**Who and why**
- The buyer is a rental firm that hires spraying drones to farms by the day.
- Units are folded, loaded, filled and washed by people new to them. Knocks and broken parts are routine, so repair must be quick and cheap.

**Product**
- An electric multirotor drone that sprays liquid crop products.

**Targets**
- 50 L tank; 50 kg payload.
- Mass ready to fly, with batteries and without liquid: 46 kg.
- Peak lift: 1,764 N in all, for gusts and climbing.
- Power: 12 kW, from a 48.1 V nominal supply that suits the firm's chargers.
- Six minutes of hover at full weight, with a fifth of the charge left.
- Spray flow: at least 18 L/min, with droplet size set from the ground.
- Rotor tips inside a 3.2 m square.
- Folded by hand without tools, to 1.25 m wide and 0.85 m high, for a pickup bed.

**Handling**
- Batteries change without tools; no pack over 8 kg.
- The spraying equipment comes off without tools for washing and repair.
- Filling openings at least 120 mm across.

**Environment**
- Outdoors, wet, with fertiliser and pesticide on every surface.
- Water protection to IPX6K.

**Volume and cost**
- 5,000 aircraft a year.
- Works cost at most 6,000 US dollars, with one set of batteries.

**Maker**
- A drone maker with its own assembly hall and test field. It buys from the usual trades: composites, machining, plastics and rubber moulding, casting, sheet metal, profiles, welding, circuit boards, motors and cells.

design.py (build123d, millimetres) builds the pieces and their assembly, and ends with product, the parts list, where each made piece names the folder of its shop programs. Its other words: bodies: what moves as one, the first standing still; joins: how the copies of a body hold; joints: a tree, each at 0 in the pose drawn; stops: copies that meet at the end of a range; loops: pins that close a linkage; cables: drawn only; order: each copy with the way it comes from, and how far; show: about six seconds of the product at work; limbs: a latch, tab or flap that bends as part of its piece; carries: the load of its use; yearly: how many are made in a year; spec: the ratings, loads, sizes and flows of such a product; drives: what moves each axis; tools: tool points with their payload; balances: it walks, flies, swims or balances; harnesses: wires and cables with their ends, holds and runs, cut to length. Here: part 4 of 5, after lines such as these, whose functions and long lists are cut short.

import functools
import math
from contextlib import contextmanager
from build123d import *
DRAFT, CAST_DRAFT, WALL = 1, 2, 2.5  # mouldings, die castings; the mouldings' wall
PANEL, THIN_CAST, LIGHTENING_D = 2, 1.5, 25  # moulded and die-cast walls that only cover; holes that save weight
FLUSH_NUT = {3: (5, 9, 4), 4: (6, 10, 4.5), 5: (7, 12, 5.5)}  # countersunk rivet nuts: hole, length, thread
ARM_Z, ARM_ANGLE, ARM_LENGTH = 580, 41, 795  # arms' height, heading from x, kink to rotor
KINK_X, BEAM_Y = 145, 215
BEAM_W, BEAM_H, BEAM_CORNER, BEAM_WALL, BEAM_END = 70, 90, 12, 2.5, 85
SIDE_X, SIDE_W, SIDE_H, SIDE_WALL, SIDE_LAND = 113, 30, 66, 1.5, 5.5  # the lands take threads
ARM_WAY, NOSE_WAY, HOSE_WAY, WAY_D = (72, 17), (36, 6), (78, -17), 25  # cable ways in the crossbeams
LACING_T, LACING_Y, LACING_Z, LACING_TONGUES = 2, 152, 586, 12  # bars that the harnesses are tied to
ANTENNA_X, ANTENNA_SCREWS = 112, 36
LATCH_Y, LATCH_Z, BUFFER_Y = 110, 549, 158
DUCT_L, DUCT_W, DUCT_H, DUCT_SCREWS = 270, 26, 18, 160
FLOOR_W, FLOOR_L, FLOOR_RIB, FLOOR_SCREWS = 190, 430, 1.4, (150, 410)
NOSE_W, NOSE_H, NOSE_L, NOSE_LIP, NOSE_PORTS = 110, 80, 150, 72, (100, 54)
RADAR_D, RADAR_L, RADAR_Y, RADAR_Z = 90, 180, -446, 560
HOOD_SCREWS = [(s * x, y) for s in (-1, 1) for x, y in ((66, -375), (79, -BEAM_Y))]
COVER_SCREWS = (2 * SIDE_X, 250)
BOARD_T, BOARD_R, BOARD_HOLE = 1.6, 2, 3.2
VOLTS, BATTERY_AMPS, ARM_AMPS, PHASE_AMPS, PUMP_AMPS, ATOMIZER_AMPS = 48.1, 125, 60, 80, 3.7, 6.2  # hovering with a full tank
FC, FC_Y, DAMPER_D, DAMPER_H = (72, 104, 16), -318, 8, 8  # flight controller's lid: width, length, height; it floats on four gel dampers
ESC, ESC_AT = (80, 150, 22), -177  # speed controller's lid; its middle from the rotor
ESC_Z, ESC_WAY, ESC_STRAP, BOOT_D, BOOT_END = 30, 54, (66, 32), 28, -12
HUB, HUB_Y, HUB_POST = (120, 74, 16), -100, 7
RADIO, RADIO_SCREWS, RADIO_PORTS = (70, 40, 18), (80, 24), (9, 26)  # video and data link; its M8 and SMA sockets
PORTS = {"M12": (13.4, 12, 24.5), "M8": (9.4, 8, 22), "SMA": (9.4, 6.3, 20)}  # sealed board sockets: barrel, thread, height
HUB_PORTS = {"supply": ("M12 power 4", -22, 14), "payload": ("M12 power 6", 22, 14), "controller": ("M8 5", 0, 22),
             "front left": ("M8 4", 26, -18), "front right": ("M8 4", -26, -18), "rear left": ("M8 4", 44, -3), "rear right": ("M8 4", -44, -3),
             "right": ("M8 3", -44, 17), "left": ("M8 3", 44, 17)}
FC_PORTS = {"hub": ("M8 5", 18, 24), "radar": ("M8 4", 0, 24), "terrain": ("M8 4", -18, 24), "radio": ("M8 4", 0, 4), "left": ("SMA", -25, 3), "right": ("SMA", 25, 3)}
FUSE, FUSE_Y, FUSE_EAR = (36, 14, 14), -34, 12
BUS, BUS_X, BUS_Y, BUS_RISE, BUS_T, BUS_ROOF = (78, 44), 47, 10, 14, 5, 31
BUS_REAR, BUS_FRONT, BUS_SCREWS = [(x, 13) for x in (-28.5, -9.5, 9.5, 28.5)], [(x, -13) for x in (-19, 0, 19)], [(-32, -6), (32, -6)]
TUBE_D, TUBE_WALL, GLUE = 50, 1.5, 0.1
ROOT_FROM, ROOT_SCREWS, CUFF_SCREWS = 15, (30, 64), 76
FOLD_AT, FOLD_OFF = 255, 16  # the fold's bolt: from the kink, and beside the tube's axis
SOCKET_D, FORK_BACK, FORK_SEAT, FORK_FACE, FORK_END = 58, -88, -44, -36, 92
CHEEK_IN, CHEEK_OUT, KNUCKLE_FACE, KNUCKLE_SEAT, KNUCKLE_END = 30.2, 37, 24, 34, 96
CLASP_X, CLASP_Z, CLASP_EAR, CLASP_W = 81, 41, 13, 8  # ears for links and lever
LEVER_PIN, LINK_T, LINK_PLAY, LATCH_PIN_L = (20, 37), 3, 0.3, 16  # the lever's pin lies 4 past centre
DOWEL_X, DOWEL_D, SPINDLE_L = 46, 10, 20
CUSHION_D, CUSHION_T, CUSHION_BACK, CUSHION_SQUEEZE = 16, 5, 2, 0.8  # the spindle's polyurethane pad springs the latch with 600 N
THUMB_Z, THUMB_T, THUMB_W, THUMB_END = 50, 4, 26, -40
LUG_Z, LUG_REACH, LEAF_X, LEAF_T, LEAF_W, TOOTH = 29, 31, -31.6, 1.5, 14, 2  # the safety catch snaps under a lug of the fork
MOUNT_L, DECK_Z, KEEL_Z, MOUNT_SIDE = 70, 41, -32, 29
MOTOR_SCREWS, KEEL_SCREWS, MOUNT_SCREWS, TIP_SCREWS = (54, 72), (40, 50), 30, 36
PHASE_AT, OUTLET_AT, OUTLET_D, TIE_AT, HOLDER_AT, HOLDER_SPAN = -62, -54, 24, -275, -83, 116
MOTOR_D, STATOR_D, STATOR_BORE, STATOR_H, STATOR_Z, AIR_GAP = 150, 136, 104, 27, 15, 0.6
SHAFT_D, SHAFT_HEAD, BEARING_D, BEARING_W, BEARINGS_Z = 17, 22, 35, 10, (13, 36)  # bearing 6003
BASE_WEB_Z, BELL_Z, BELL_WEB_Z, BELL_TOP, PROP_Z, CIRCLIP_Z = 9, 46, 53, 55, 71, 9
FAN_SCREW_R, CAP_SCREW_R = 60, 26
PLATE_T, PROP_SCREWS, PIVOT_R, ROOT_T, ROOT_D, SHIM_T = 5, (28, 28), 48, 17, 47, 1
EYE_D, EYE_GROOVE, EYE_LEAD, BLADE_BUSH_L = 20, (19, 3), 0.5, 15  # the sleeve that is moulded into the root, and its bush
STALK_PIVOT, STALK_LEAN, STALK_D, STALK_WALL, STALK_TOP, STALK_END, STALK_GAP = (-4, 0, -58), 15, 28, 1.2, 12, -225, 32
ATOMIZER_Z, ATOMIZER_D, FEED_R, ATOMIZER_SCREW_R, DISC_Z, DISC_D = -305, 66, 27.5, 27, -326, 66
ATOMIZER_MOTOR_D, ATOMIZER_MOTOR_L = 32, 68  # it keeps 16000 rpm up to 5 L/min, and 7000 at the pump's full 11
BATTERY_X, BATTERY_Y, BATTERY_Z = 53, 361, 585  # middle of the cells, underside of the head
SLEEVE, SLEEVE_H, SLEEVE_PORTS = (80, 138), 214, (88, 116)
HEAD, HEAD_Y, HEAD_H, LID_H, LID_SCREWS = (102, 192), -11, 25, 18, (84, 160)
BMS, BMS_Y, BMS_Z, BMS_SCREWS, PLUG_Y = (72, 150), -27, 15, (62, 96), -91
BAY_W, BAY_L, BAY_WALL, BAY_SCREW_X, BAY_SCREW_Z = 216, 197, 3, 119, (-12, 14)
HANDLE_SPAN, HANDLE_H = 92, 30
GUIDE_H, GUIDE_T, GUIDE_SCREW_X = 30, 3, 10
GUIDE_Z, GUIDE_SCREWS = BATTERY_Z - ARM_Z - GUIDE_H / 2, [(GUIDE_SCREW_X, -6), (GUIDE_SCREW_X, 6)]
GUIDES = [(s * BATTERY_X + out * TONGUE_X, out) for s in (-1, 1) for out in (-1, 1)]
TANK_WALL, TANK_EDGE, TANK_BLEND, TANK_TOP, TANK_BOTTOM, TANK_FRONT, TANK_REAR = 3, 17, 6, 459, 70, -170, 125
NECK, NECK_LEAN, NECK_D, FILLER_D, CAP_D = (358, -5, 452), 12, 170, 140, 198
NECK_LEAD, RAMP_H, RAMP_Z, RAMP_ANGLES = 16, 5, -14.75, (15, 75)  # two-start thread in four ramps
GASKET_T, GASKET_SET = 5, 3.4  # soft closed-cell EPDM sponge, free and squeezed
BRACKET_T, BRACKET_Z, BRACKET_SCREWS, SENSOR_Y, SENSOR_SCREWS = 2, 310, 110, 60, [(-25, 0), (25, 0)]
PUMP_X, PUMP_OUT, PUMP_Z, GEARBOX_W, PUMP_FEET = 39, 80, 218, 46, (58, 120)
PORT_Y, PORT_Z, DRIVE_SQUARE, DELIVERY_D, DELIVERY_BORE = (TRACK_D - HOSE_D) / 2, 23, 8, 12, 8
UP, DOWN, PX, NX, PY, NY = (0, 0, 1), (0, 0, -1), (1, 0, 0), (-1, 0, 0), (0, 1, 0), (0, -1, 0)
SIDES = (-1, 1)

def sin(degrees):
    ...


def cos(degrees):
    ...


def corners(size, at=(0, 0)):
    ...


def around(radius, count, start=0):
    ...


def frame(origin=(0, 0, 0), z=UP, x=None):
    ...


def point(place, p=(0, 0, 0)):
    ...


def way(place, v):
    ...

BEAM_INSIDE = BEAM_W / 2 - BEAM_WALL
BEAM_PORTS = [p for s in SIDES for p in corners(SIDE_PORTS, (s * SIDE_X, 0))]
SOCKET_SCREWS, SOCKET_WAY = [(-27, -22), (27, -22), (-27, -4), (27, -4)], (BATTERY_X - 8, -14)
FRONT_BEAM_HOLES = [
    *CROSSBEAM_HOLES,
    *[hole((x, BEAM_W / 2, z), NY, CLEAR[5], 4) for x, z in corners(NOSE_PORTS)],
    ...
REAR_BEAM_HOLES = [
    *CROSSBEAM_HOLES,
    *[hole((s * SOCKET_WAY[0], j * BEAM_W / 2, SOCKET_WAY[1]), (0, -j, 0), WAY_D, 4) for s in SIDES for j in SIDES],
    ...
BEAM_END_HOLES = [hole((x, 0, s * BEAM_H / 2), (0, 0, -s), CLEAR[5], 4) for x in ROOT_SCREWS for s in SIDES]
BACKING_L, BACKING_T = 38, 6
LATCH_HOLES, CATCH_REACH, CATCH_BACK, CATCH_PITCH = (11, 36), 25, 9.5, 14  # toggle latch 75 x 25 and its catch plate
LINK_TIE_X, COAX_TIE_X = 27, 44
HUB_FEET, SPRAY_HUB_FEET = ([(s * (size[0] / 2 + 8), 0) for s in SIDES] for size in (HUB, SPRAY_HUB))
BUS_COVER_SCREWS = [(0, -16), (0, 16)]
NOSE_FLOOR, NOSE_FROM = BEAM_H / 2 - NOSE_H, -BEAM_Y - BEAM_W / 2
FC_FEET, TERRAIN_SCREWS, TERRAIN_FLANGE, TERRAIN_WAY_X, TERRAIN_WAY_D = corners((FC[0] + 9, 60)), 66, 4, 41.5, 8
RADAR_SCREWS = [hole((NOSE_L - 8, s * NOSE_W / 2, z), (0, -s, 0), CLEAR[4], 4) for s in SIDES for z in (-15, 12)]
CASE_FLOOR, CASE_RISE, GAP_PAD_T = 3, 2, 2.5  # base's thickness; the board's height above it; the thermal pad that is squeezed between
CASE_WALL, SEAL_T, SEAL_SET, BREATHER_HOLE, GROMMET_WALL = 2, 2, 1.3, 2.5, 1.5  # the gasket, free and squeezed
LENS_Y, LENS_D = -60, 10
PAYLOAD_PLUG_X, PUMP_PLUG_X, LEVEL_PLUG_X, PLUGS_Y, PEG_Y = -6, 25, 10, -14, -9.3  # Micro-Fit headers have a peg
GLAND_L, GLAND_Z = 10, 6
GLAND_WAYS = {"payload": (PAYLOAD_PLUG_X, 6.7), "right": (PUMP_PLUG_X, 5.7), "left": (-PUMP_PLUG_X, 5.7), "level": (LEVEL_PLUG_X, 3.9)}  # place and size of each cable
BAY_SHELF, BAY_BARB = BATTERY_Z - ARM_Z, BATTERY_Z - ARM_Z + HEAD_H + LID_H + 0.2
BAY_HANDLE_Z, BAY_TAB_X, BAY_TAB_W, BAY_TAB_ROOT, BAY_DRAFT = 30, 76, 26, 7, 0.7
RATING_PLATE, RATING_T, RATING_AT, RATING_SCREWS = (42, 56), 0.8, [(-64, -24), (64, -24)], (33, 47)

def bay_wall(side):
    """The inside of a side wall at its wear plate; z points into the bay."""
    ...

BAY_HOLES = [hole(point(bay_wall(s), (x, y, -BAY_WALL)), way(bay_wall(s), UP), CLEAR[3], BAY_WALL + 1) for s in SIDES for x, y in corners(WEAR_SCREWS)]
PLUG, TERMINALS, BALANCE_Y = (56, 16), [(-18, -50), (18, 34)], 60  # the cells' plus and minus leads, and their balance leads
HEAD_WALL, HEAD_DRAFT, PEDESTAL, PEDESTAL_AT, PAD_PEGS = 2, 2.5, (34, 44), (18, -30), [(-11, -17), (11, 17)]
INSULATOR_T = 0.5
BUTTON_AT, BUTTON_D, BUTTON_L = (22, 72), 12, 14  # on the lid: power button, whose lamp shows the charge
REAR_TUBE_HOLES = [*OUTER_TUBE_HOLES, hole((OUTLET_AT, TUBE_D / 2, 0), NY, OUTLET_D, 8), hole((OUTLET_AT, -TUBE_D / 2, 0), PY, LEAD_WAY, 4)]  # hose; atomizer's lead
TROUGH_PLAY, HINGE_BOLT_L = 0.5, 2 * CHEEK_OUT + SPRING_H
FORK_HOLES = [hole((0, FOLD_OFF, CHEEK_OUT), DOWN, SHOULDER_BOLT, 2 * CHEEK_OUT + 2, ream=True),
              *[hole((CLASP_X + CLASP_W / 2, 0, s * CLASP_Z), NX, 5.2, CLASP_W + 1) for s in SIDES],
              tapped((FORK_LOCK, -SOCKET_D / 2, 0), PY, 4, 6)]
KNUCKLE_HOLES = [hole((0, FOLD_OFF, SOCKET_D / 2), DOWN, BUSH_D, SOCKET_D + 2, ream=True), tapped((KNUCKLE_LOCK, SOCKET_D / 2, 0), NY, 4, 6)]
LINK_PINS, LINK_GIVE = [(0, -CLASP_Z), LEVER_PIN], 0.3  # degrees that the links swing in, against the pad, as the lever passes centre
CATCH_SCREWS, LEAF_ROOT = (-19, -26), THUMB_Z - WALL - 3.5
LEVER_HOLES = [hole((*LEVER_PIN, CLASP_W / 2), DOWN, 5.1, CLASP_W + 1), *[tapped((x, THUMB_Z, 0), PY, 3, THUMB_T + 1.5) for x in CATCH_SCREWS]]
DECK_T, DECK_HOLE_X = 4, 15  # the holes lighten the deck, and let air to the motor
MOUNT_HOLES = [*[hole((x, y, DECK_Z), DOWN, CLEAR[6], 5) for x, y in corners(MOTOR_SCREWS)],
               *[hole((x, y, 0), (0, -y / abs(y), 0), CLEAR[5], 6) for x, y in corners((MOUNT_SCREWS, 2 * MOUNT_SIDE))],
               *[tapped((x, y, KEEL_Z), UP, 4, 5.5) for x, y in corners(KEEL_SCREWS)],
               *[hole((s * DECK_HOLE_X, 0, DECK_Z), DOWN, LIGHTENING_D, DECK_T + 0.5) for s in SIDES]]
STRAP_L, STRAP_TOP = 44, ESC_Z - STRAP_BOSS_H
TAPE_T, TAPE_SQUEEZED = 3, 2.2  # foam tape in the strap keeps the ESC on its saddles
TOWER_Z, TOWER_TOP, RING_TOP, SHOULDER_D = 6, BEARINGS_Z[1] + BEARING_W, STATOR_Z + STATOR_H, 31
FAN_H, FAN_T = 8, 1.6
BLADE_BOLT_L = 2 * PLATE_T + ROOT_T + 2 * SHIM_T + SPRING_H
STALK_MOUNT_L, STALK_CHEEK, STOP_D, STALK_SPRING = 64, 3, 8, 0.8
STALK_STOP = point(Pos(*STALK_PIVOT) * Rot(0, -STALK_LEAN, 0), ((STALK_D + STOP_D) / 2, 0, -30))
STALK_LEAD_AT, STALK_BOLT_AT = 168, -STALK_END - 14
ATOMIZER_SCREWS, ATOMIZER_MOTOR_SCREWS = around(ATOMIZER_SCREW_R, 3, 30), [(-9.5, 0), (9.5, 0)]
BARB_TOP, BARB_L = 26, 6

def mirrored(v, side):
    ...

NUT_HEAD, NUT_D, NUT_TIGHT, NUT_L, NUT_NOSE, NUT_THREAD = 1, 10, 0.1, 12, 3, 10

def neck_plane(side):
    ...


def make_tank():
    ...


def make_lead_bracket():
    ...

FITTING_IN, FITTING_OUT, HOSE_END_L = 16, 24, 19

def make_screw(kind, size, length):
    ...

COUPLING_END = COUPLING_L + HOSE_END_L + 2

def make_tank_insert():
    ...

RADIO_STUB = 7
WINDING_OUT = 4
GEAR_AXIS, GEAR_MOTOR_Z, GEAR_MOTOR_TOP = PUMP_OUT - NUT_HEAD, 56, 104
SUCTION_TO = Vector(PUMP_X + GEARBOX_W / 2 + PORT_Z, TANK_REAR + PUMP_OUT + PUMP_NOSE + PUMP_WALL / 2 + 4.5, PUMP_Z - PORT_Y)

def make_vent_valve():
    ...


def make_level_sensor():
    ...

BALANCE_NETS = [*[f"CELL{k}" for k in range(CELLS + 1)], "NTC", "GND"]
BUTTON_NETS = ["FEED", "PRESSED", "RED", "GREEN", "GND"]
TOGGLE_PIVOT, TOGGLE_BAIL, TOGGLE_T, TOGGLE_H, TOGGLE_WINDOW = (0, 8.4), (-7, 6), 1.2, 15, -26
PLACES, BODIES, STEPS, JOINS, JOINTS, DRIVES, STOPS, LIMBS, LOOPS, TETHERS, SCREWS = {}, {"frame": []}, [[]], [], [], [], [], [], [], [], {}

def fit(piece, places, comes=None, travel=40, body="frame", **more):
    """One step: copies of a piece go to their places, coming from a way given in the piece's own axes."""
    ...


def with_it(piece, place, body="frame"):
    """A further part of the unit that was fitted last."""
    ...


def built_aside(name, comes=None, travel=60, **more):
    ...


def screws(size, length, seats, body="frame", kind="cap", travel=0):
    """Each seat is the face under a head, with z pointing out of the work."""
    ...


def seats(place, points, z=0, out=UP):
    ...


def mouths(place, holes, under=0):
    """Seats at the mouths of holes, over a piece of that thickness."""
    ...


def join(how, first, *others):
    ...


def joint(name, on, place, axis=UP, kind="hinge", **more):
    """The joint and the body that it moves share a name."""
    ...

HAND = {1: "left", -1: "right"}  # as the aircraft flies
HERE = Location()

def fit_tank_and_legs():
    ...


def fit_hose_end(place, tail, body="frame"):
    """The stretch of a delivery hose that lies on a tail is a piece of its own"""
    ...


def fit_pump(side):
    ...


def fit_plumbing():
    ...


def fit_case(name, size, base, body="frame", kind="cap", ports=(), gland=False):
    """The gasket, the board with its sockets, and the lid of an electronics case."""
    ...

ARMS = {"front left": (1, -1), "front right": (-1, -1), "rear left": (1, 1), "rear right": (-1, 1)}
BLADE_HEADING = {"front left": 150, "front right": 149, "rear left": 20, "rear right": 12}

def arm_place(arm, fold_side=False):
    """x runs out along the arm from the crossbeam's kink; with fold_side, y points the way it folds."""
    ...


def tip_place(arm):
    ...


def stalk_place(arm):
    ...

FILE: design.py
def fit_platform():
    beams = {s: Pos(0, s * BEAM_Y, ARM_Z) * Rot(0, 0, 90 - 90 * s) for s in SIDES}
    sides = [Pos(s * SIDE_X, 0, ARM_Z) * Rot(0, 0, 90 * s) for s in SIDES]
    nose = frame((0, NOSE_FROM, ARM_Z), UP, NY)
    for s, end in ((-1, "front"), (1, "rear")):
        with built_aside(f"{end} crossbeam", PY if s > 0 else None):
            beam = fit(f"{end.capitalize()} crossbeam", beams[s])
            join("weld", beam, *fit("Beam end", [arm_place(f"{end} {hand}", True) for hand in HAND.values()], PX))  # TIG, all round
        for j in SIDES:  # through the open ends
            moves = [(0, BEAM_INSIDE - BACKING_T / 2, 0), (j * (KINK_X - SIDE_X), 0, 0), (j * 120 * cos(ARM_ANGLE), 120 * sin(ARM_ANGLE), 0)]
            join("glue", beam, fit("Backing plate", beams[s] * Pos(j * SIDE_X, 0, 0), path=[tuple(way(beams[s], move)) for move in moves]))
        for size in FLUSH_NUT:
            holes = [h for h in (REAR_BEAM_HOLES if s > 0 else FRONT_BEAM_HOLES) if h.get("nut") == size]
            join("crimp", beam, *fit(f"Rivet nut M{size}", mouths(beams[s], holes), UP, 15))
        ways = [(j * x, -BEAM_W / 2, z) for j in SIDES for x, z in ((ARM_WAY, SOCKET_WAY, HOSE_WAY) if s > 0 else (ARM_WAY, NOSE_WAY))]
        ways += [(j * NOSE_WAY[0], BEAM_W / 2, NOSE_WAY[1]) for j in SIDES if s < 0]
        join("snap", beam, *fit("Grommet", [beams[s] * frame(p, (0, p[1], 0)) for p in ways], UP, 10))
        if s < 0:
            fit("Nose frame", nose, PX)
            screws(5, 20, [beams[s] * frame((x, BEAM_INSIDE, z), NY) for x, z in corners(NOSE_PORTS)], travel=90)
            fit("Side beam", sides[0], NX)
            fit("Lacing bar", [Pos(0, j * LACING_Y, LACING_Z) for j in SIDES], PX)
            fit("Side beam", sides[1], path=[(20, 0, 0), (0, 0, 70)])
        screws(5, 20, [beams[s] * frame((x, BACKING_T - BEAM_INSIDE, z), PY) for x, z in BEAM_PORTS], travel=85)
    ducts = [p * Pos(0, 0, -SIDE_H / 2) for p in sides]
    fit("Wiring duct", ducts, DOWN)
    screws(4, 8, [seat for p in ducts for seat in seats(p, [(s * DUCT_SCREWS / 2, 0) for s in SIDES], -1.5, DOWN)], travel=30)
    floor = Pos(0, 0, ARM_Z - BEAM_H / 2)
    with built_aside("floor", DOWN, 70):
        fit("Cabin floor", floor)
        for s in SIDES:
            bus = floor * Pos(s * BUS_X, BUS_Y, BUS_RISE)
            fit("Bus plate", bus, UP, 80)
            screws(4.2, 16, seats(bus, BUS_SCREWS, BUS_T), kind="tapping")
            fit("Terminal screw", seats(bus, BUS_REAR + BUS_FRONT, BUS_T + 1), UP, 12)
        tray = floor * Pos(0, HUB_Y, HUB_POST)
        fit("Hub tray", tray, UP, 80)
        fuse = floor * Pos(0, FUSE_Y, HUB_POST)
        fit("Fuse holder", fuse, UP, 80)
        screws(2.9, 9.5, [*seats(tray, HUB_FEET, CASE_FLOOR), *seats(fuse, [(0, FUSE_EAR)], CASE_FLOOR)], kind="tapping")
        fit_case("Hub", HUB, tray, kind="tapping", ports=HUB_PORTS.values())
    screws(4, 12, seats(floor, corners(FLOOR_SCREWS), -PANEL, DOWN), kind="button")
    under = Pos(0, FC_Y, ARM_Z + NOSE_FLOOR)
    join("snap", "Nose frame-1", fit("Small grommet", under * frame((TERRAIN_WAY_X, 0, 0), DOWN), UP, 10))
    fit("Damper", seats(under, FC_FEET, 3), UP, 15)
    controller = under * Pos(0, 0, 3 + DAMPER_H) * Rot(0, 0, 180)
    fit("Flight controller base", controller, UP, 90)
    screws(3, 6, seats(controller, FC_FEET, CASE_FLOOR), kind="button")
    fit_case("Flight controller", FC, controller, ports=FC_PORTS.values())
    radio = Pos(0, -BEAM_Y, ARM_Z + BEAM_H / 2)
    fit("Radio", radio, UP)
    screws(3, 12, seats(radio, corners(RADIO_SCREWS), 3))
    fit("Terrain radar", under, DOWN)
    screws(4, 8, seats(under, [(0, s * TERRAIN_SCREWS / 2) for s in SIDES], -TERRAIN_FLANGE, DOWN), kind="button")
    fit("Radar and camera unit", Pos(0, RADAR_Y, RADAR_Z), NY)
    screws(4, 14, mouths(nose, RADAR_SCREWS))
    for s, piece in ((-1, "RTK antenna"), (1, "Radio antenna")):
        fit(piece, seats(beams[s], [(j * ANTENNA_X, 0) for j in SIDES], BEAM_H / 2), UP)
        screws(3, 12, seats(beams[s], corners((2 * ANTENNA_X, ANTENNA_SCREWS)), BEAM_H / 2 + 3))
    fit("Battery socket", [Pos(s * BATTERY_X, BEAM_Y + BEAM_W / 2, BATTERY_Z) for s in SIDES], PY)
    bay = frame((0, BEAM_Y + BEAM_W / 2, ARM_Z), PY, NX)
    screws(4, 14, seats(bay, [(s * BATTERY_X + x, z) for s in SIDES for x, z in SOCKET_SCREWS], 4))
    guides = [bay * Pos(x, GUIDE_Z, 0) * Rot(0, 0, 90 - 90 * out) for x, out in GUIDES]
    for guide in guides:
        fit("Battery guide", guide, UP)
    screws(4, 14, [seat for p in guides for seat in seats(p, GUIDE_SCREWS, GUIDE_T)], travel=50)
    with built_aside("bay", PY):
        fit("Battery bay", bay)
        fit("Wear plate", [bay * bay_wall(s) for s in SIDES], UP, 10)
        screws(3, 5, mouths(bay, BAY_HOLES), kind="button")
        plates = seats(bay, RATING_AT, BAY_L + BAY_WALL)
        fit("Rating plate", plates, UP, 10)
        screws(2.9, 6.5, [seat for p in plates for seat in seats(p, corners(RATING_SCREWS), RATING_T)], kind="tapping")
        fit("Handle", bay * frame((0, BAY_HANDLE_Z, BAY_L + BAY_WALL), NY, PX), PY)
        fit("Handle screw", seats(bay, [(s * HANDLE_SPAN / 2, BAY_HANDLE_Z) for s in SIDES], BAY_L, DOWN), UP, 18)
    screws(5, 16, seats(bay, [(s * BAY_SCREW_X, z) for s in SIDES for z in BAY_SCREW_Z], 4))


def fit_module_latches():
    for k, (x, y) in enumerate(corners((2 * SIDE_X + SIDE_W, 2 * LATCH_Y)), 1):
        latch, lever, bail, safety = frame((x, y, LATCH_Z), (x, 0, 0), DOWN), f"module latch {k}", f"module bail {k}", f"module safety {k}"
        fit("Catch plate", latch * Pos(CATCH_REACH, 0, 0), UP, 15)
        base = fit("Module latch base", latch, path=[(0, 0, -3.5), tuple(way(latch, (0, 0, 20)))])
        handle, leaf = with_it("Module latch lever", latch, lever), with_it("Module latch safety", latch, safety)
        with_it("Module latch bail", latch, bail)
        screws(4, 6, seats(latch, [*[(-up, 0) for up in LATCH_HOLES], *[(CATCH_REACH + CATCH_BACK, s * CATCH_PITCH / 2) for s in SIDES]], TOGGLE_T), kind="button", travel=24)
        joint(safety, "frame", latch * Pos(TOGGLE_WINDOW + 0.4, 0, TOGGLE_T + 0.3), PY, range=[0, CATCH_RANGE], flexes=leaf, holds_by=[leaf, base])
        joint(lever, "frame", latch * Pos(TOGGLE_PIVOT[0], 0, TOGGLE_PIVOT[1]), PY, range=[0, 130], after={safety: CATCH_RANGE}, holds_by=[leaf, handle])
        joint(bail, lever, latch * Pos(TOGGLE_BAIL[0], 0, TOGGLE_BAIL[1]), NY)
        LOOPS.append({"between": ["frame", bail], "type": "slot", "at": tuple(point(latch, (CATCH_REACH + 1.5, 0, TOGGLE_BAIL[1]))), "axis": PY, "along": UP})


def fit_motor(arm, base, rotor):
    """Thrust goes from the bell through the shaft's head, the circlip and the sleeve into the lower bearing.
    The shaft is pressed into the upper bearing over a tube that stands in the empty lower seat; then the lower bearing is pressed by both its rings."""
    fold, spin = f"{arm} fold", f"{arm} rotor"
    lower, upper = (base * Pos(0, 0, z) for z in BEARINGS_Z)
    housing = fit("Motor base", base, body=fold)
    join("press", housing, fit("Motor bearing outer ring", upper, UP, 30, fold))
    upper_ring = with_it("Motor bearing inner ring", upper, spin)
    stator = fit("Motor stator", base, UP, 40, fold)
    join("glue", housing, stator)
    with built_aside(f"{arm} bell", UP, 50):
        bell = fit("Motor bell", rotor, body=spin)
        ring, shaft = fit("Motor magnet ring", rotor, DOWN, 10, spin), fit("Motor shaft", rotor, UP, 70, spin)
    join("glue", bell, ring)
    join("press", housing, fit("Motor bearing outer ring", lower, DOWN, 30, fold))
    join("press", shaft, bell, upper_ring, with_it("Motor bearing inner ring", lower, spin))
    fit("Shaft sleeve", rotor * Pos(0, 0, CIRCLIP_Z + 1), DOWN, 20, spin)
    join("snap", shaft, fit("Circlip", rotor * Pos(0, 0, CIRCLIP_Z), DOWN, 15, spin))
    fit("Bearing cover", base * Pos(0, 0, TOWER_Z) * Rot(0, 180, 0), UP, 15, fold)
    screws(3, 6, seats(base, [(0, s * CAP_SCREW_R) for s in SIDES], TOWER_Z - 2, DOWN), fold)
    fit("Cooling cover", rotor * Pos(0, 0, BELL_TOP), UP, 30, spin)
    screws(3, 12, seats(rotor, around(FAN_SCREW_R, 3, 90), BELL_TOP + FAN_H), spin)
    DRIVES.append({"joint": spin, "by": [stator, ring], "rated": 17, "peak": 30, "speed": 12900})


def rotor_place(arm):
    return Pos(point(tip_place(arm), (0, 0, DECK_Z))) * Rot(0, 0, BLADE_HEADING[arm])


FOLD_RANGE, LINK_RANGE, LEVER_RANGE, BLADE_RANGE, STALK_RANGE, CATCH_RANGE = 140, 190, 120, 120, 104, 9


def rotor_hand(arm):
    """1 for anticlockwise, seen from above; diagonal rotors turn alike."""
    return -ARMS[arm][0] * ARMS[arm][1]


def blades_stowed(arm):
    """The propeller's plates lie across the arm and both blades along it."""
    out = way(arm_place(arm), PX)
    turn = round(math.degrees(math.atan2(out.Y, out.X))) + 90 - BLADE_HEADING[arm]
    return {f"{arm} rotor": rotor_hand(arm) * turn % 360, f"{arm} blade 1": 86, f"{arm} blade 2": -86}


def fit_arm_latch(arm, clasp, out, fork):
    """Gives the pad that holds the arm, and the settings at which the latch is open."""
    links, lever, catch = f"{arm} latch links", f"{arm} latch lever", f"{arm} safety catch"
    outboard = round(way(clasp, UP).dot(out))
    inner, outer = (clasp * Pos(0, 0, s * outboard * ((CLASP_W + LINK_T) / 2 + LINK_PLAY) - LINK_T / 2) for s in SIDES)
    pair = [fit("Latch link", inner, PX, 50, links)]
    with built_aside(f"{arm} latch spindle", out, 30):
        dowel, spindle = fit("Cross dowel", clasp * Pos(DOWEL_X, 0, -LATCH_PIN_L / 2), body=links), clasp * frame((SOCKET_D / 2 - CUSHION_SQUEEZE, 0, 0), PX)
        fit("Latch spindle", spindle, DOWN, 25, links)
        cushion = with_it("Latch pad", spindle, links)
    with built_aside(lever, out, 40):
        hook, leaf = fit("Latch lever", clasp, body=lever), fit("Safety catch", clasp, NY, 20, lever)
        screws(3, 6, mouths(clasp, LEVER_HOLES[1:], WALL), lever)
    pair.append(fit("Latch link", outer, (0, 0, outboard), 30, links))
    pins = fit("Latch pin", seats(clasp, LINK_PINS, -LATCH_PIN_L / 2), (0, 0, outboard), 30, links)
    for link in pair:
        join("press", link, dowel, *pins)
    LIMBS.append({"name": catch, "of": leaf, "box": [(THUMB_END, LUG_Z - 14, -THUMB_W), (LEAF_X + 6, LEAF_ROOT, THUMB_W)],
                  "at": tuple(point(clasp, (LEAF_X - LEAF_T / 2, LEAF_ROOT, 0))), "axis": tuple(way(clasp, DOWN)), "range": [0, CATCH_RANGE]})
    joint(links, "frame", clasp * Pos(*LINK_PINS[0]), DOWN, range=[-LINK_GIVE, LINK_RANGE], after={catch: CATCH_RANGE, lever: 90}, holds_by=[hook, fork])
    joint(lever, links, clasp * Pos(*LEVER_PIN), DOWN, range=[0, LEVER_RANGE], after={catch: CATCH_RANGE, links: -LINK_GIVE}, holds_by=[leaf, fork])
    return cushion, {catch: CATCH_RANGE, lever: 90, links: 150}


def fit_arm(arm):
    root, tip, rear = arm_place(arm, True), tip_place(arm), ARMS[arm][1] > 0
    hinge = root * Pos(FOLD_AT, 0, 0)
    out, inward = way(root, PX), way(root, PY)
    fold = f"{arm} fold"
    with built_aside(f"{arm} inner arm", out, 80):
        inner = fit("Inner arm tube", root)
        join("glue", inner, fit("Root insert", root, NX, 80))
        cuff = root * frame((BEAM_END, 0, 0), PX, PY)
        fit("Root cuff", cuff, UP, 135)
        screws(4, 8, seats(cuff, [(0, s * CUFF_SCREWS / 2) for s in SIDES], WALL))
        fork = fit("Hinge fork", hinge, PX, 50)
        join("glue", inner, fork)
        screws(4, 6, mouths(hinge, FORK_HOLES[-1:]), kind="button")
    screws(5, 14, mouths(root, BEAM_END_HOLES))
    with built_aside(f"{arm} outer arm", inward, 70):
        outer = fit("Rear arm tube" if rear else "Front arm tube", tip, body=fold)
        knuckle = fit("Hinge knuckle", hinge, NX, 70, fold)
        join("glue", outer, knuckle)
        join("press", knuckle, *fit("Hinge bush", [hinge * frame((0, FOLD_OFF, s * SOCKET_D / 2), (0, 0, -s)) for s in SIDES], DOWN, 12, fold))
        screws(4, 6, mouths(hinge, KNUCKLE_HOLES[-1:]), fold, "button")
        piece, reach = ("Rear arm holder", inward) if rear else ("Front arm holder", -inward)
        across = reach.cross(Vector(UP))
        join("glue", outer, fit(piece, frame(point(tip, (HOLDER_AT, 0, 0)), across, reach), (0, 0, round(across.dot(out))), 135, fold))
        fit("Tube insert", tip, PX, 70, fold)
        fit("Motor mount", tip, PX, 75, fold)
        screws(5, 14, mouths(tip, MOUNT_HOLES[4:8]), fold)
        join("snap", outer, fit("Phase grommet", tip * Pos(PHASE_AT, 0, TUBE_D / 2), UP, 15, fold))
        if rear:
            join("snap", outer, *fit("Lead grommet", mouths(tip, REAR_TUBE_HOLES[-1:]), UP, 15, fold))
    axle = Pos(point(hinge, (0, FOLD_OFF, 0)))
    fit("Hinge bolt", axle * Pos(0, 0, CHEEK_OUT), UP, 95)
    fit("Disc spring", axle * frame((0, 0, -CHEEK_OUT), DOWN), UP, 20)
    fit("Lock nut M8", axle * frame((0, 0, CHEEK_OUT - HINGE_BOLT_L), DOWN), UP, 20)
    cushion, opened = fit_arm_latch(arm, frame(point(hinge, (CLASP_X, 0, 0)), inward.cross(Vector(UP)), inward), out, fork)
    joint(fold, "frame", hinge * Pos(0, FOLD_OFF, 0), range=[0, FOLD_RANGE], after={**opened, **blades_stowed(arm)}, holds_by=[cushion, knuckle])
    STOPS.extend({"joint": fold, "at": at, "between": [knuckle, fork]} for at in (0, FOLD_RANGE))
    with built_aside(f"{arm} motor", UP):
        fit_motor(arm, tip * Pos(0, 0, DECK_Z), rotor_place(arm))
    screws(6, 16, seats(tip, corners(MOTOR_SCREWS), DECK_Z - DECK_T, DOWN), fold)
    esc = tip * frame((ESC_AT, 0, ESC_Z), UP, NY)
    sink = fit("ESC base", esc, UP, 30, fold)
    with built_aside(f"{arm} ESC strap", way(tip, DOWN), 60):
        join("glue", fit("ESC strap", tip * Pos(ESC_AT, 0, 0), body=fold), fit("Foam tape", tip * Pos(ESC_AT, 0, -TAPE_SQUEEZED), UP, 60, fold))
    screws(4, 8, seats(esc, corners(ESC_STRAP), STRAP_TOP - 2 - ESC_Z, DOWN), fold)
    join("press", sink, *fit("ESC boot", seats(esc, [(0, s * ESC_WAY) for s in SIDES]), UP, 25, fold))
    join("glue", sink, fit("ESC thermal pad", esc * Pos(0, 0, CASE_FLOOR), UP, 20, fold))  # self-adhesive
    join("glue", fit_case("ESC", ESC, esc, fold), fit("Arm lamp lens", esc * Pos(0, LENS_Y, CASE_FLOOR + SEAL_SET + ESC[2]), UP, 20, fold))
    nose = tip * frame((MOUNT_L / 2, 0, 0), PX, PY)
    fit("Tip cover", nose, UP, 30, fold)
    screws(4, 10, seats(nose, [(0, s * TIP_SCREWS / 2) for s in SIDES], 2), fold, "button", 50)
    if not rear:
        fit("Tip skid", tip * frame((-KEEL_SCREWS[0] / 2, 0, 0), PX, PY), NY, 20, fold)
        screws(4, 8, seats(tip, corners(KEEL_SCREWS)[:2], KEEL_Z - 4, DOWN), fold)

def fit_stalk(arm):
    tip, pivot = tip_place(arm), stalk_place(arm)
    fold, stalk, spin = f"{arm} fold", f"{arm} stalk", f"{arm} atomizer"
    plate, cheek = pivot * Pos(0, 0, ATOMIZER_Z), STALK_GAP / 2 + STALK_CHEEK
    mount = fit("Stalk mount", tip, DOWN, 20, fold)
    screws(4, 8, seats(tip, corners(KEEL_SCREWS), KEEL_Z - 3, DOWN), fold)
    stop = fit("Stalk stop pin", tip * frame((STALK_STOP.X, -20, STALK_STOP.Z), PY), UP, 45, fold)
    join("press", mount, stop)
    with built_aside(stalk, way(pivot, DOWN), 50):
        feed = fit("Atomizer plate", plate, body=stalk)
        drive = [fit("Atomizer motor", plate, UP, 50, stalk), with_it("Atomizer shaft", plate, spin)]
        screws(3, 6, seats(plate, ATOMIZER_MOTOR_SCREWS, -WALL, DOWN), stalk)
        fit("Atomizer funnel", plate * Pos(0, 0, -WALL), DOWN, 25, stalk)
        fit("Atomizer housing", plate, UP, 60, stalk)
        screws(2.9, 13, seats(plate, ATOMIZER_SCREWS, WALL), stalk, "tapping")
        fit("Atomizer disc", pivot * Pos(0, 0, DISC_Z), DOWN, 20, spin)
        screws(3, 8, seats(pivot, [(0, 0)], DISC_Z, DOWN), spin, "button")
        pipe = fit("Spray stalk", pivot * frame(z=PX, x=DOWN), NX, 35, stalk)
        join("snap", pipe, fit("Lead grommet", pivot * frame((0, -STALK_D / 2, -STALK_LEAD_AT), NY), UP, 15, stalk))
        screws(4, 40, [pivot * frame((17, 0, -STALK_BOLT_AT), PX)], stalk)
        fit("Lock nut M4", pivot * frame((-17.05, 0, -STALK_BOLT_AT), NX), UP, 10, stalk)
        pads = fit("Stalk friction pad", [pivot * frame(z=(0, s, 0), x=DOWN) for s in SIDES], UP, 10, stalk)
    screws(6, 50, [pivot * frame((0, cheek, 0), PY)], fold)
    fit("Stalk disc spring", pivot * frame((0, -cheek, 0), NY), UP, 16, fold)
    fit("Lock nut M6", pivot * frame((0, -cheek - STALK_SPRING, 0), NY), UP, 16, fold)
    fit_hose_end(plate * Pos(0, FEED_R, BARB_TOP - HOSE_END_L), feed, stalk)
    joint(stalk, fold, pivot, PY, range=[0, STALK_RANGE], holds_by=[pads[-1], mount])
    STOPS.append({"joint": stalk, "at": 0, "between": [pipe, stop]})
    joint(spin, stalk, plate, DOWN)  # this way round, the disc's drag tightens its screw
    DRIVES.append({"joint": spin, "by": drive, "rated": 0.15, "peak": 0.2, "speed": 96000})


def fit_propeller(arm):
    hand, spin = rotor_hand(arm), f"{arm} rotor"
    hub, gap = rotor_place(arm) * Pos(0, 0, PROP_Z), ROOT_T + 2 * SHIM_T
    joint(spin, f"{arm} fold", rotor_place(arm) * Pos(0, 0, BEARINGS_Z[1]), (0, 0, hand))
    pivots, turning = [hub * Rot(0, 0, turn) * Pos(PIVOT_R, 0, 0) for turn in (0, 180)], "CCW" if hand > 0 else "CW"
    with built_aside(f"{arm} propeller", UP, 30):
        fit("Propeller plate", hub, body=spin)
        fit("Blade bolt", [p * Rot(180, 0, 0) for p in pivots], UP, 40, spin)
        washers = fit("Blade washer", [p * Pos(0, 0, PLATE_T) for p in pivots], UP, 35, spin)
        for k, p in enumerate(pivots):
            name, middle = f"{arm} blade {k + 1}", p * Pos(0, 0, PLATE_T + gap / 2)
            with built_aside(name, UP, 40):
                inlay = fit(f"Blade inlay {turning}", middle, body=name)
                sleeve = with_it("Blade sleeve", middle, name)
                wing = fit(f"Blade {turning}", middle, UP, 35, name)
                join("overmould", wing, inlay, sleeve)  # both go into the mould hot
                join("press", sleeve, fit("Blade bush", middle * Pos(0, 0, -BLADE_BUSH_L / 2), UP, 35, name))
            joint(name, spin, middle, range=[-BLADE_RANGE, BLADE_RANGE], holds_by=[washers[k], wing])
        fit("Blade washer", [p * Pos(0, 0, PLATE_T + gap - SHIM_T) for p in pivots], UP, 25, spin)
        fit("Propeller spacer", seats(hub, corners(PROP_SCREWS), PLATE_T), UP, 35, spin)
        fit("Propeller plate", hub * Pos(0, 0, PLATE_T + gap), UP, 25, spin)
        fit("Disc spring", [p * Pos(0, 0, 2 * PLATE_T + gap) for p in pivots], UP, 15, spin)
        fit("Lock nut M8", [p * Pos(0, 0, BLADE_BOLT_L) for p in pivots], UP, 15, spin)
    screws(5, 40, seats(hub, corners(PROP_SCREWS), 2 * PLATE_T + gap), spin)


def fit_filler(side):
    name, neck = f"{HAND[side]} cap", neck_plane(side).location
    fit("Strainer basket", neck, UP, 55)
    cap = neck * Pos(0, 0, GASKET_SET)
    with built_aside(name, way(neck, UP), 24, lead=NECK_LEAD, at=tuple(neck.position)):
        lid = fit("Filler cap", cap, body=name)
        join("press", lid, fit("Filler gasket", cap * Pos(0, 0, -GASKET_T), DOWN, 25, name))
        join("snap", lid, fit("Vent valve", cap * Pos(0, 0, WALL), UP, 12, name))
    joint(name, "frame", neck, kind="screw", pitch=NECK_LEAD, range=[0, 540], comes_out=True)
    wire = [(name, (0, 0, WALL + 9), PX), ("frame", (CAP_D / 2 + 4, 0, -4), DOWN), ("frame", (NECK_D / 2, 0, -45), NX)]  # from the vent, over the rim, to the neck
    TETHERS.append({"d": 1.2, "finish": "stainless steel", "through": [[body, tuple(point(cap, at)), tuple(way(cap, along))] for body, at, along in wire]})


def fit_battery(side):
    name, head = f"{HAND[side]} battery", Pos(side * BATTERY_X, BATTERY_Y, BATTERY_Z)
    foot, lid = head * frame((0, 0, -SLEEVE_H), DOWN, PX), head * Pos(0, HEAD_Y, HEAD_H)
    with built_aside(name, UP, 310):
        sleeve = fit("Battery sleeve", head * frame(z=PY, x=DOWN), body=name)
        join("glue", sleeve, fit("Battery foot", foot, UP, 20, name))  # polyurethane sealant, for the charging bath
        screws(4, 10, seats(foot, corners(SLEEVE_PORTS), WALL), name, "button")
        fit("Cell wrap", head, UP, 220, name)
        cells = fit("Battery cells", head, UP, 220, name)
        fit("Cell insulator", head * Pos(0, 0, -INSULATOR_T), UP, 25, name)
        tray = fit("Battery head", head, UP, 25, name)
        screws(4, 10, seats(head, corners(SLEEVE_PORTS), HEAD_WALL), name, "button", 35)
        join("press", tray, fit("BMS thermal pad", head * Pos(*PEDESTAL_AT, BMS_Z - CASE_RISE), UP, 30, name))
        plug = fit("Battery plug", head * Pos(0, PLUG_Y, 0), UP, 30, name)
        join("solder", fit("BMS board", head * Pos(0, BMS_Y, BMS_Z), UP, 20, name), plug, cells)
        screws(3, 8, seats(head, corners(BMS_SCREWS, (0, BMS_Y)), BMS_Z + BOARD_T), name, "button")
        with built_aside(name + " lid", UP, 25):
            top = fit("Battery lid", lid, body=name)
            join("snap", top, fit("Power button", lid * Pos(*BUTTON_AT, LID_H), UP, 20, name))
            fit("Handle", lid * frame((0, 0, LID_H), PX, PY), PY, 20, name)
            screws(4.2, 13, seats(lid, [(0, s * HANDLE_SPAN / 2) for s in SIDES], LID_H - WALL, DOWN), name, "tapping", 32)
        screws(4, 10, seats(lid, corners(LID_SCREWS), WALL), name, "button", 32)
        join("glue", tray, sleeve, top)  # the same sealant
    x = -side * BAY_TAB_X
    LIMBS.append({"name": name + " latch", "of": "Battery bay-1", "box": [(x - BAY_TAB_W / 2 - 1, BAY_TAB_ROOT + 2, BAY_L - 6), (x + BAY_TAB_W / 2 + 1, BAY_BARB + 18, BAY_L + 5)],
                  "at": (-x, BEAM_Y + BEAM_W / 2 + BAY_L + BAY_WALL / 2, ARM_Z + BAY_TAB_ROOT + 2), "axis": NX, "range": [0, 6]})
    joint(name, "frame", head, kind="slide", range=[0, 290], comes_out=True, after={name + " latch": 6}, holds_by="hand")  # lifted by its handle; seated, the bay's tab holds it down
    STOPS.append({"joint": name, "at": 0, "between": [tray, "Battery bay-1"]})


fit_tank_and_legs()
for side in SIDES:
    fit_pump(side)
fit_plumbing()
with built_aside("platform", UP, 80):
    fit_platform()
    for arm in ARMS:
        fit_arm(arm)
fit_module_latches()
for arm in ("rear left", "rear right"):
    fit_stalk(arm)
fit("Nose hood", Pos(0, 0, ARM_Z + BEAM_H / 2), UP)
for length, places in ((8, HOOD_SCREWS[::2]), (12, HOOD_SCREWS[1::2])):
    screws(4, length, seats(HERE, places, ARM_Z + BEAM_H / 2 + WALL), kind="button")
BUS_COVER = Pos(0, BUS_Y, ARM_Z - BEAM_H / 2 + BUS_ROOF)
fit("Bus cover", BUS_COVER, UP, 30)
screws(4.2, 13, seats(BUS_COVER, BUS_COVER_SCREWS, 2), kind="tapping")
fit("Cabin cover", Pos(0, 0, ARM_Z + SIDE_H / 2), UP, 70)
screws(4, 10, seats(HERE, corners(COVER_SCREWS), ARM_Z + SIDE_H / 2 + WALL), kind="button")
for side in SIDES:
    fit_filler(side)
    fit_battery(side)
for arm in ARMS:
    fit_propeller(arm)


# ---------------------------------------------------------------- wiring
# 48 V, 250 A: two batteries > their 200 A fuses and switches, which close after a precharge at the press of a button > sockets > bus plates (plus on the left).
#   4 x 60 A: arm harness > speed controller > phase wires > rotor motor (sensorless); a rear controller passes 6.2 A to its atomizer through a 10 A fuse that feeds nothing else.
#   8 A: 15 A fuse at the plates > hub > 10 A fuse > payload plug > spray hub > 5 A fuses > pumps, which have their own drivers and Hall encoders; 5 V for the level probe.
# 12 V, 2.2 A: hub > flight controller > a fuse each > radar and camera unit, terrain radar, radio. The cameras reach the radio by Ethernet; four coaxial leads reach the antennas.
# Stop: the flight controller drops the ARM line, which shuts off all gate drivers, and opens the batteries' switches over CAN; their buttons open them too.
HARNESSES = []
FREE_LENGTHS = {  # by harness, from end to hold to end
    "front left arm": [150, 220, 690, 84, 80, 100], "front left phases": [155], "front right arm": [215, 150, 690, 84, 80, 100], "front right phases": [155],
    "rear left arm": [130, 185, 690, 84, 80, 125, 165, 165], "rear left phases": [155], "rear left atomizer feed": [210, 175], "rear left atomizer": [59, 85],
    "rear right arm": [175, 130, 690, 84, 80, 125, 165, 165], "rear right phases": [155], "rear right atomizer feed": [210, 175], "rear right atomizer": [59, 85],
    "right socket": [85, 170, 140, 125, 165, 130], "right RTK antenna": [200], "right radio antenna": [225, 165, 150, 180], "right pump": [36, 46, 190],
    "right balance leads": [27], "right button leads": [190], "right delivery hose": [1660, 129], "left socket": [85, 140, 190, 125, 165, 130],
    "left RTK antenna": [200], "left radio antenna": [225, 165, 150, 180], "left pump": [36, 46, 190], "left balance leads": [27], "left button leads": [190],
    "left delivery hose": [1660, 129], "hub fuse": [41], "hub supply": [49, 43, 105], "controller link": [120, 235], "radar lead": [75], "terrain lead": [150],
    "radio lead": [64], "camera lead": [135], "payload lead": [290, 168], "module lead": [24.5, 95], "level lead": [31, 265]}
BUS_CORES = (("CANH", "yellow"), ("CANL", "green"), ("ARM", "white"), ("GND", "brown"))
DUCT_FLOOR = ARM_Z - SIDE_H / 2 - DUCT_H + 1.5


def copy_at(piece, at):
    return f"{piece}-{1 + min(range(len(PLACES[piece])), key=lambda k: (PLACES[piece][k].position - Vector(at)).length)}"


def points(place, *local):
    return [tuple(point(place, p)) for p in local]


def harness(name, after, ends, runs, holds=None, **conductors):
    """Each run is its ends, holds and points in turn, and may close with a dictionary of its cover."""
    lengths, laid = iter(FREE_LENGTHS.get(name, [])), []
    for run in runs:
        *stops, more = run if isinstance(run[-1], dict) else [*run, {}]
        laid.append({"via": [*[item for stop in stops[:-1] for item in ((stop, next(lengths, 0)) if isinstance(stop, str) else (stop,))], stops[-1]], **more})
    HARNESSES.append({"name": name, "after": after, "ends": ends, "holds": holds or {}, "runs": laid, **conductors})


def socket(board, ref, **more):
    return {"board": board, "ref": f"J{ref}", **more}


def port(case, name):
    """The screw-locked plug on a socket of the hub or the flight controller."""
    kind, x, y = {"Hub": HUB_PORTS, "Flight controller": FC_PORTS}[case][name]
    size = kind.split()[0]
    at = point(PLACES[f"{case} board"][0], (x, y, BOARD_T + PORTS[size][2]))
    return lead(f"{size} socket", at, UP, by=kind, keyed="by length")


def radio_port(kind, x):
    return lead("Radio", point(PLACES["Radio"][0], (x, -RADIO[1] / 2 - RADIO_STUB, RADIO[2] / 2)), NY, by=kind, keyed="by length")


def plug_pair(kind, body, at, out, first, second):
    """The two halves of an inline plug; each names the harness that it mates with."""
    return [{"by": kind, "body": body, "at": tuple(at), "out": tuple(Vector(out) * s), "mates": f"{other}.inline", "fitted_in_place": True} for s, other in ((1, second), (-1, first))]


def gland_hold(name):
    return {"by": "Cable gland-1", "at": points(PLACES["Cable gland"][0], (GLAND_WAYS[name][0], GLAND_Z, GLAND_L / 2 - 1))[0], "along": DOWN}


def lead(piece, at, out, **more):
    return {"on": copy_at(piece, at), "by": "lead", "at": tuple(at), "out": tuple(out), **more}


def bus_ends(terminal, **more):
    places = {name: (side * BUS_X + terminal[0], BUS_Y + terminal[1], ARM_Z - BEAM_H / 2 + BUS_RISE + BUS_T) for name, side in (("plus", 1), ("minus", -1))}
    return {name: {"on": copy_at("Terminal screw", at), "by": "ring M5", "at": at, "out": (0, math.copysign(1, terminal[1]), 0), "row": UP, **more} for name, at in places.items()}


def duct_ties(x, lift):
    return {name: {"tie": copy_at("Wiring duct", (x, 0, 0)), "at": (x, s * DUCT_SCREWS / 2, DUCT_FLOOR + lift), "along": NY} for name, s in (("aft", 1), ("fore", -1))}


def bar_tie(x, end, rise):
    return {"tie": copy_at("Lacing bar", (0, end, 0)), "at": (x, end * LACING_Y, LACING_Z + rise), "along": (0, end, 0)}


def straight_through(start, end, *wires):
    """Wires from pin to like pin: net, size and colour, amps."""
    return [[net, f"{start}.{pin}", f"{end}.{pin}", *more] for pin, (net, *more) in enumerate(wires, 1)]


def cable(kind, d, start, end, *cores):
    """Cores from pin to like pin: net, colour, amps."""
    return [{"kind": kind, "d": d, "from": start, "to": end, "cores": [[net, str(pin), str(pin), *more] for pin, (net, *more) in enumerate(cores, 1)]}]


def four_cores(start, end, cores, amps):
    return cable("2x2x0.14 twisted-pair flex cable", 3.9, start, end, *[(*core, amps) for core in cores])


def wire_arm(number, arm):
    (sx, sy), root, tip, board, boot = ARMS[arm], arm_place(arm), tip_place(arm), f"ESC board-{number}", f"ESC boot-{2 * number}"
    mouth, rear, past = ESC_AT - ESC_WAY, sy > 0, 12 * sx * sy  # the slack lies in a bow beside the hinge's bolt
    ends = {**bus_ends((BUS_REAR if rear else BUS_FRONT)[-(sx > 0)]), "hub": port("Hub", arm), "pads": socket(board, 1, out=DOWN), "bus": socket(board, 3, out=DOWN)}
    holds = {"cabin": bar_tie(sx * ARM_WAY[0], sy, LACING_T + 6.7),
             "tip": {"tie": copy_at("Rear arm tube" if rear else "Front arm tube", tip.position), "at": points(tip, (TIE_AT, -16.8, 0))[0], "along": tuple(way(tip, PX))}}
    over = [(sx * 8, 75, 598 + 6 * sx)] if rear else [(sx * 4, -50, 590 + 6 * sx), (sx * 62, -70, 594)]
    runs = [["plus", *(over if sx < 0 else []), "cabin"], ["minus", *(over if sx > 0 else []), "cabin"],
            ["cabin", (sx * 80, sy * 206, ARM_Z + 15), (sx * 115, sy * 218, ARM_Z + 10), *points(root, (25, 0, 7), (FOLD_AT - 90, -past, 7), (FOLD_AT, past, 7), (FOLD_AT + 90, -past, 7)), "tip", {"cover": "braid"}],
            ["tip", *points(tip, (mouth - 12, -5, 2)), "pads"], ["tip", *points(tip, (mouth - 20, -7, 6)), "bus"]]
    if rear:
        holds |= duct_ties(sx * 105, 2.2)
        runs += [["cabin", (sx * 88, 125, 580), (sx * 93, 118, 543), "aft"], ["aft", "fore"], ["fore", (sx * 96, -108, 541), (sx * 84, -122, 566), (sx * 78, -112, 602), (sx * 60, -106, 620), "hub"]]
    else:
        runs += [["cabin", (sx * 68, -126, 604), (sx * 46, -120, 626), (sx * 28, -118, 616), "hub"]]
    harness(f"{arm} arm", boot, ends, runs, holds, cables=four_cores("hub", "bus", BUS_CORES, 0.05),
            wires=[["VBAT", "plus.1", "pads.1", "AWG8 red silicone", ARM_AMPS], ["GND", "minus.1", "pads.2", "AWG8 black silicone", ARM_AMPS]])
    coils = lead("Motor stator", point(tip, (PHASE_AT, 0, DECK_Z + STATOR_Z - WINDING_OUT)), DOWN, row=tuple(way(tip, NY)))
    harness(f"{arm} phases", boot, {"pads": socket(board, 2, out=DOWN), "coils": coils}, [["pads", *points(tip, (-120, 0, 4), (-92, -2, -13), (-64, 0, 4), (PHASE_AT, 0, 28)), "coils"]],
            wires=straight_through("pads", "coils", *[(phase, f"AWG6 {colour} silicone", PHASE_AMPS) for phase, colour in zip("UVW", ("black", "grey", "brown"))]))
    if rear:
        wire_atomizer(arm, board, boot)


def wire_atomizer(arm, board, boot):
    """A tail of the speed controller meets the motor's lead in a sealed plug on the stalk."""
    tip, pivot, stalk = tip_place(arm), stalk_place(arm), f"{arm} stalk"
    feed, tail = plug_pair("Superseal 3", stalk, point(pivot, (0, -26, -100)), way(pivot, UP), f"{arm} atomizer feed", f"{arm} atomizer")
    cores = ("VSPRAY", "AWG18 red silicone", ATOMIZER_AMPS), ("AUX_PWM", "AWG22 white silicone"), ("GND", "AWG18 black silicone", ATOMIZER_AMPS)
    inside, outside, wall = points(tip, (-208, -10, 2), (-125, -17, -2), (-72, -11, 0)), points(tip, (OUTLET_AT + 2, -44, -20), (-30, -40, -80)), points(tip, (OUTLET_AT, -TUBE_D / 2, 0))[0]
    harness(f"{arm} atomizer feed", boot, {"pads": socket(board, 4, out=DOWN), "inline": {**feed, "after": "@" + stalk}},
            [["pads", *inside, "wall", *outside, "inline", {"cover": "sleeve"}]], {"wall": {"by": copy_at("Lead grommet", wall), "at": wall, "along": tuple(way(tip, NY))}},
            wires=straight_through("pads", "inline", *cores))
    motor = lead("Atomizer motor", point(pivot, (0, -6, ATOMIZER_Z + ATOMIZER_MOTOR_L)), way(pivot, UP))
    above, wall, *within = points(pivot, (0, -29, 16 - STALK_LEAD_AT), (0, -13, -STALK_LEAD_AT), (0, 2, -STALK_LEAD_AT - 16), (0, -7, -STALK_BOLT_AT))
    harness(f"{arm} atomizer", "@" + stalk, {"inline": tail, "motor": motor}, [["inline", above, "wall", *within, "motor", {"cover": "sleeve"}]],
            {"wall": {"by": copy_at("Lead grommet", wall), "at": wall, "along": tuple(way(pivot, PY))}}, wires=straight_through("inline", "motor", *cores))


def wire_side(number, s):
    hand, top, bms = HAND[s], ARM_Z + BEAM_H / 2, f"BMS board-{number}"
    x, y, z = s * SOCKET_WAY[0], BEAM_Y + BEAM_W / 2, ARM_Z + SOCKET_WAY[1]
    blades = lead("Battery socket", (x, y, z), NY, pins={"1": (x + 5, y, z), "2": (x - 5, y, z), "3": (x + 1, y, z + 7), "4": (x - 1, y, z + 7)})
    over = [(s * 4, 90, 572 + 6 * s)]
    # Lugs 5-25 to DIN 46234.
    harness(f"{hand} socket", "Battery socket-2", {"blades": blades, **bus_ends(BUS_REAR[number], mm2=25), "hub": port("Hub", hand)},
            [["blades", "cabin"], ["cabin", *over[:s < 0], "plus"], ["cabin", *over[:s > 0], "minus"], ["cabin", (s * 60, 118, 556), (s * 90, 96, 540), "aft", {"cover": "twisted"}],
             ["aft", "fore", {"cover": "twisted"}], ["fore", (s * 90, -92, 541), (s * 80, -88, 566), (s * 68, -84, 604), (s * 55, -83, 614), "hub", {"cover": "twisted"}]],
            {"cabin": {"at": (x, 168, z), "along": NY}, **duct_ties(s * 101.7, 1.2)},
            wires=[["VBAT", "blades.1", "plus.1", "25 mm2 red silicone", BATTERY_AMPS], ["GND", "blades.2", "minus.1", "25 mm2 black silicone", BATTERY_AMPS],
                   ["CANH", "blades.3", "hub.1", "AWG26 yellow"], ["CANL", "blades.4", "hub.2", "AWG26 green"]])
    coax = [{"kind": "coax", "d": 1.13, "from": "antenna", "to": "plug"}]
    harness(f"{hand} RTK antenna", "RTK antenna-2", {"antenna": lead("RTK antenna", (s * ANTENNA_X, -BEAM_Y, top), DOWN), "plug": port("Flight controller", hand)},
            [["antenna", (s * 100, -222, 604), (s * 50, -228, 592), (s * 41, -250, 588), (s * 32, -285, 602), (s * 27, -308, 612), "plug"]], cables=coax)
    harness(f"{hand} radio antenna", "Radio antenna-2", {"antenna": lead("Radio antenna", (s * ANTENNA_X, BEAM_Y, top), DOWN), "plug": radio_port("SMA", s * RADIO_PORTS[1])},
            [["antenna", (s * 98, 208, 610), (s * 80, 196, 604), (s * 79, 178, 602), (s * 90, 162, 585), (s * 95, 152, 542), (s * 112, 125, 535), "aft"], ["aft", "fore"],
             ["fore", (s * 110, -120, 536), (s * 92, -134, 543), (s * 64, -130, 576), "bar"], ["bar", (s * 41, -250, 591), (s * 38, -276, 610), (s * 29, -270, 631), "plug"]],
            {**duct_ties(s * 108, 0.8), "bar": bar_tie(s * COAX_TIE_X, -1, -0.8)}, cables=coax)
    tie = {"tie": "Lead bracket-1", "at": (s * PUMP_PLUG_X, TANK_REAR + NUT_HEAD + BRACKET_T + 3.2, BRACKET_Z - 6), "along": DOWN}
    motor = lead("Pump gear motor", (s * PUMP_X, TANK_REAR + NUT_HEAD + GEAR_MOTOR_Z, PUMP_Z + GEAR_MOTOR_TOP), UP)
    harness(f"{hand} pump", "Spray hub board-1", {"plug": socket("Spray hub board-1", 1 + number, out=DOWN, keyed="by length", fitted_in_place=True), "motor": motor},
            [["plug", "gland"], ["gland", "tie"], ["tie", (s * 50, 141, 279), (s * 77, 148, 308), (s * 58, 166, 352), "motor"]], {"gland": gland_hold(hand), "tie": tie},
            cables=cable("4x0.5 cable", GLAND_WAYS[hand][1], "plug", "motor", (f"VPUMP{number}", "red", PUMP_AMPS), (f"SPEED{number}", "white", 0.01), ("GND", "black", PUMP_AMPS), (f"TURNS{number}", "yellow", 0.01)))
    head = Pos(s * BATTERY_X, BATTERY_Y, BATTERY_Z)
    cells = lead("Battery cells", point(head, (-10, BALANCE_Y, -INSULATOR_T)), UP, row=NX)
    harness(f"{hand} balance leads", bms, {"cells": cells, "plug": socket(bms, 2)}, [["cells", "plug"]],
            wires=straight_through("cells", "plug", *[(net, "AWG26 white PTFE", 0.1) for net in BALANCE_NETS]))
    button = lead("Power button", point(PLACES["Power button"][number - 1], (0, 0, -BUTTON_L)), DOWN)
    harness(f"{hand} button leads", bms, {"button": button, "plug": socket(bms, 3)}, [["button", *points(head, (31, 61, 17), (41, 52, 26), (41, 25, 33)), "plug"]],
            wires=straight_through("button", "plug", *[(net, "AWG28 grey PTFE", 0.01) for net in BUTTON_NETS]))


def wire_middle():
    hub, sprayer, controller = "@Hub on frame", "Spray hub board-1", "Flight controller"
    lugs, fuse = bus_ends(BUS_FRONT[1]), {s: lead("Fuse holder", point(PLACES["Fuse holder"][0], (s * FUSE[0] / 2, 0, FUSE[2] / 2)), (s, 0, 0)) for s in SIDES}
    harness("hub fuse", hub, {"plus": lugs["plus"], "fuse": fuse[1]}, [["plus", "fuse"]], wires=[["VBAT", "plus.1", "fuse.1", "AWG14 red silicone", 8]])
    harness("hub supply", hub, {"fuse": fuse[-1], "minus": lugs["minus"], "hub": port("Hub", "supply")}, [["fuse", "pair"], ["minus", "pair"], ["pair", (-31, -63, 638), "hub", {"cover": "sleeve"}]],
            {"pair": {"at": (-40, -40, 585), "along": UP}},
            wires=[["VBAT", "fuse.1", "hub.1", "AWG14 red silicone", 8], ["GND", "minus.1", "hub.3", "AWG14 black silicone", 8]])
    harness("controller link", "Radio-1", {"hub": port("Hub", "controller"), "plug": port(controller, "hub")},
            [["hub", (0, -100, 620), (-4, -124, 596), "bar"], ["bar", (-32, -182, 588), (-32, -250, 587), (-24, -294, 610), (-19, -322, 638), "plug"]], {"bar": bar_tie(-LINK_TIE_X, -1, LACING_T + 3)},
            cables=cable("5x0.34 twisted-pair cable", 5.6, "hub", "plug", ("+12V", "red", 2.2), ("GND", "black", 2.2), *[(*core, 0.05) for core in BUS_CORES[:3]]))
    for name, piece, at, out, via, amps in (("radar", "Radar and camera unit", (0, NOSE_FROM - NOSE_L, 618), PY, [(0, -358, 632)], 1.2),
                                            ("terrain", "Terrain radar", (29.6, FC_Y, ARM_Z + NOSE_FLOOR - 18), PX, [(TERRAIN_WAY_X + 2, FC_Y, 543), (TERRAIN_WAY_X, FC_Y, 612), (30, -330, 632)], 0.2)):
        harness(f"{name} lead", f"{piece}-1", {"unit": lead(piece, at, out), "plug": {**port(controller, name), "fitted_in_place": name == "terrain"}}, [["unit", *via, "plug"]],
                cables=four_cores("unit", "plug", (("V" + name.upper(), "red"), ("CAN2H", "yellow"), ("CAN2L", "green"), ("GND", "black")), amps))
    harness("radio lead", "Radio-1", {"radio": radio_port("M8 4", RADIO_PORTS[0]), "plug": port(controller, "radio")}, [["radio", (2, -305, 634), "plug"]],
            cables=four_cores("radio", "plug", (("VRADIO", "red"), ("RADIO_TX", "yellow"), ("RADIO_RX", "green"), ("GND", "black")), 0.6))
    harness("camera lead", "Radar and camera unit-1", {"unit": lead("Radar and camera unit", (-RADIO_PORTS[0], NOSE_FROM - NOSE_L, 618), PY), "radio": radio_port("M8 4", -RADIO_PORTS[0])},
            [["unit", (-RADIO_PORTS[0], -330, 634), "radio"]],
            cables=four_cores("unit", "radio", (("TD+", "yellow"), ("RD+", "white"), ("RD-", "blue"), ("TD-", "orange")), 0.02))
    upper, lower = plug_pair("M12 power 6", "frame", (-PAYLOAD_PLUG_X, 182, 400), (0, -sin(12), cos(12)), "payload lead", "module lead")
    cores = [*[("VLOAD", "red", PUMP_AMPS)] * 2, ("CANH", "yellow", 0.05), *[("GND", "black", PUMP_AMPS)] * 2, ("CANL", "green", 0.05)]
    kind = "3x2x0.5 twisted-pair cable", GLAND_WAYS["payload"][1]
    harness("payload lead", "Bus cover-1", {"hub": port("Hub", "payload"), "inline": upper},
            [["hub", (20, -60, 644), (0, 70, 620), (0, 125, 586), "bar"], ["bar", (0, 180, 558), (0, 170, 533), (5, 168, 470), "inline"]], {"bar": bar_tie(0, 1, -3.6)},
            cables=cable(*kind, "hub", "inline", *cores))
    harness("module lead", sprayer, {"plug": socket(sprayer, 1, out=DOWN, fitted_in_place=True), "inline": lower}, [["plug", "gland"], ["gland", (-PAYLOAD_PLUG_X, 167, 312), "inline"]],
            {"gland": gland_hold("payload")}, cables=cable(*kind, "plug", "inline", *cores))
    harness("level lead", sprayer, {"plug": socket(sprayer, 4, out=DOWN, fitted_in_place=True), "probe": lead("Level sensor", (0, SENSOR_Y + 18, TANK_TOP + 6), PY)},
            [["plug", "gland"], ["gland", (-12, 156, 322), (-16, 170, 345), (-16, 168, 430), (-8, 140, 463), "probe"]], {"gland": gland_hold("level")},
            cables=cable("3x0.14 cable", GLAND_WAYS["level"][1], "plug", "probe", ("+5V", "red", 0.01), ("LEVEL", "white", 0.01), ("GND", "black", 0.01)))


def lay_hose(s):
    """From the pump's upper port, up behind the tank, through the rear arm, and down beside the stalk."""
    arm = f"rear {HAND[s]}"
    root, tip, pivot = arm_place(arm), tip_place(arm), stalk_place(arm)
    x, y, z = SUCTION_TO.X, PLACES["Hose coupling"][0].position.Y + COUPLING_END, PUMP_Z + PORT_Y
    ends = {"pump": lead("Hose coupling", (s * x, y, z), PY, by="fitting"), "tail": lead("Atomizer plate", point(pivot, (0, FEED_R, ATOMIZER_Z + BARB_TOP)), way(pivot, UP), by="fitting")}
    rising = [tuple(mirrored(p, s)) for p in ((x, y + 44, z + 44), (x, y, z + 88), (x, y - 60, z + 92), (80, 200, 385), (75, 130, 490), (75, 134, 534), (78, 180, 563), (108, 218, 570))]
    inside = [*points(root, (30, 0, -8), (FOLD_AT - 90, -10 * s, -8), (FOLD_AT, 10 * s, -8), (FOLD_AT + 90, -10 * s, -8)), *points(tip, (-290, 6, -13), (-100, 15, -3), (OUTLET_AT, 25, 0), (-20, 52, -28))]
    harness(f"{HAND[s]} delivery hose", f"@{arm} stalk", ends, [["pump", *rising, *inside, "stalk"], ["stalk", "tail"]],
            {"stalk": {"tie": copy_at("Spray stalk", pivot.position), "at": points(pivot, (0, STALK_D / 2 + 6.3, -155))[0], "along": tuple(way(pivot, DOWN))}},
            cables=[{"kind": "reinforced silicone hose 12x8", "d": DELIVERY_D, "colour": "black", "from": "pump", "to": "tail"}])


for number, arm in enumerate(ARMS, 1):
    wire_arm(number, arm)
for number, side in enumerate(SIDES, 1):
    wire_side(number, side)
    lay_hose(side)
wire_middle()


def copies(name, piece):
    return [place * piece for place in PLACES[name]]


if __name__ == "__main__":
    assembly = Compound(children=[
        *copies("Tank", make_tank()),  # Tank
        *copies("Tank insert", make_tank_insert()),  # Tank insert
        *copies("Level sensor", make_level_sensor()),  # Level sensor
        *copies("Cap screw M5x10, nylon patch", make_screw("cap", 5, 10)),  # Cap screw M5x10, nylon patch
        *copies("Vent valve", make_vent_valve()),  # Vent valve
        *copies("Lead bracket", make_lead_bracket()),  # Lead bracket
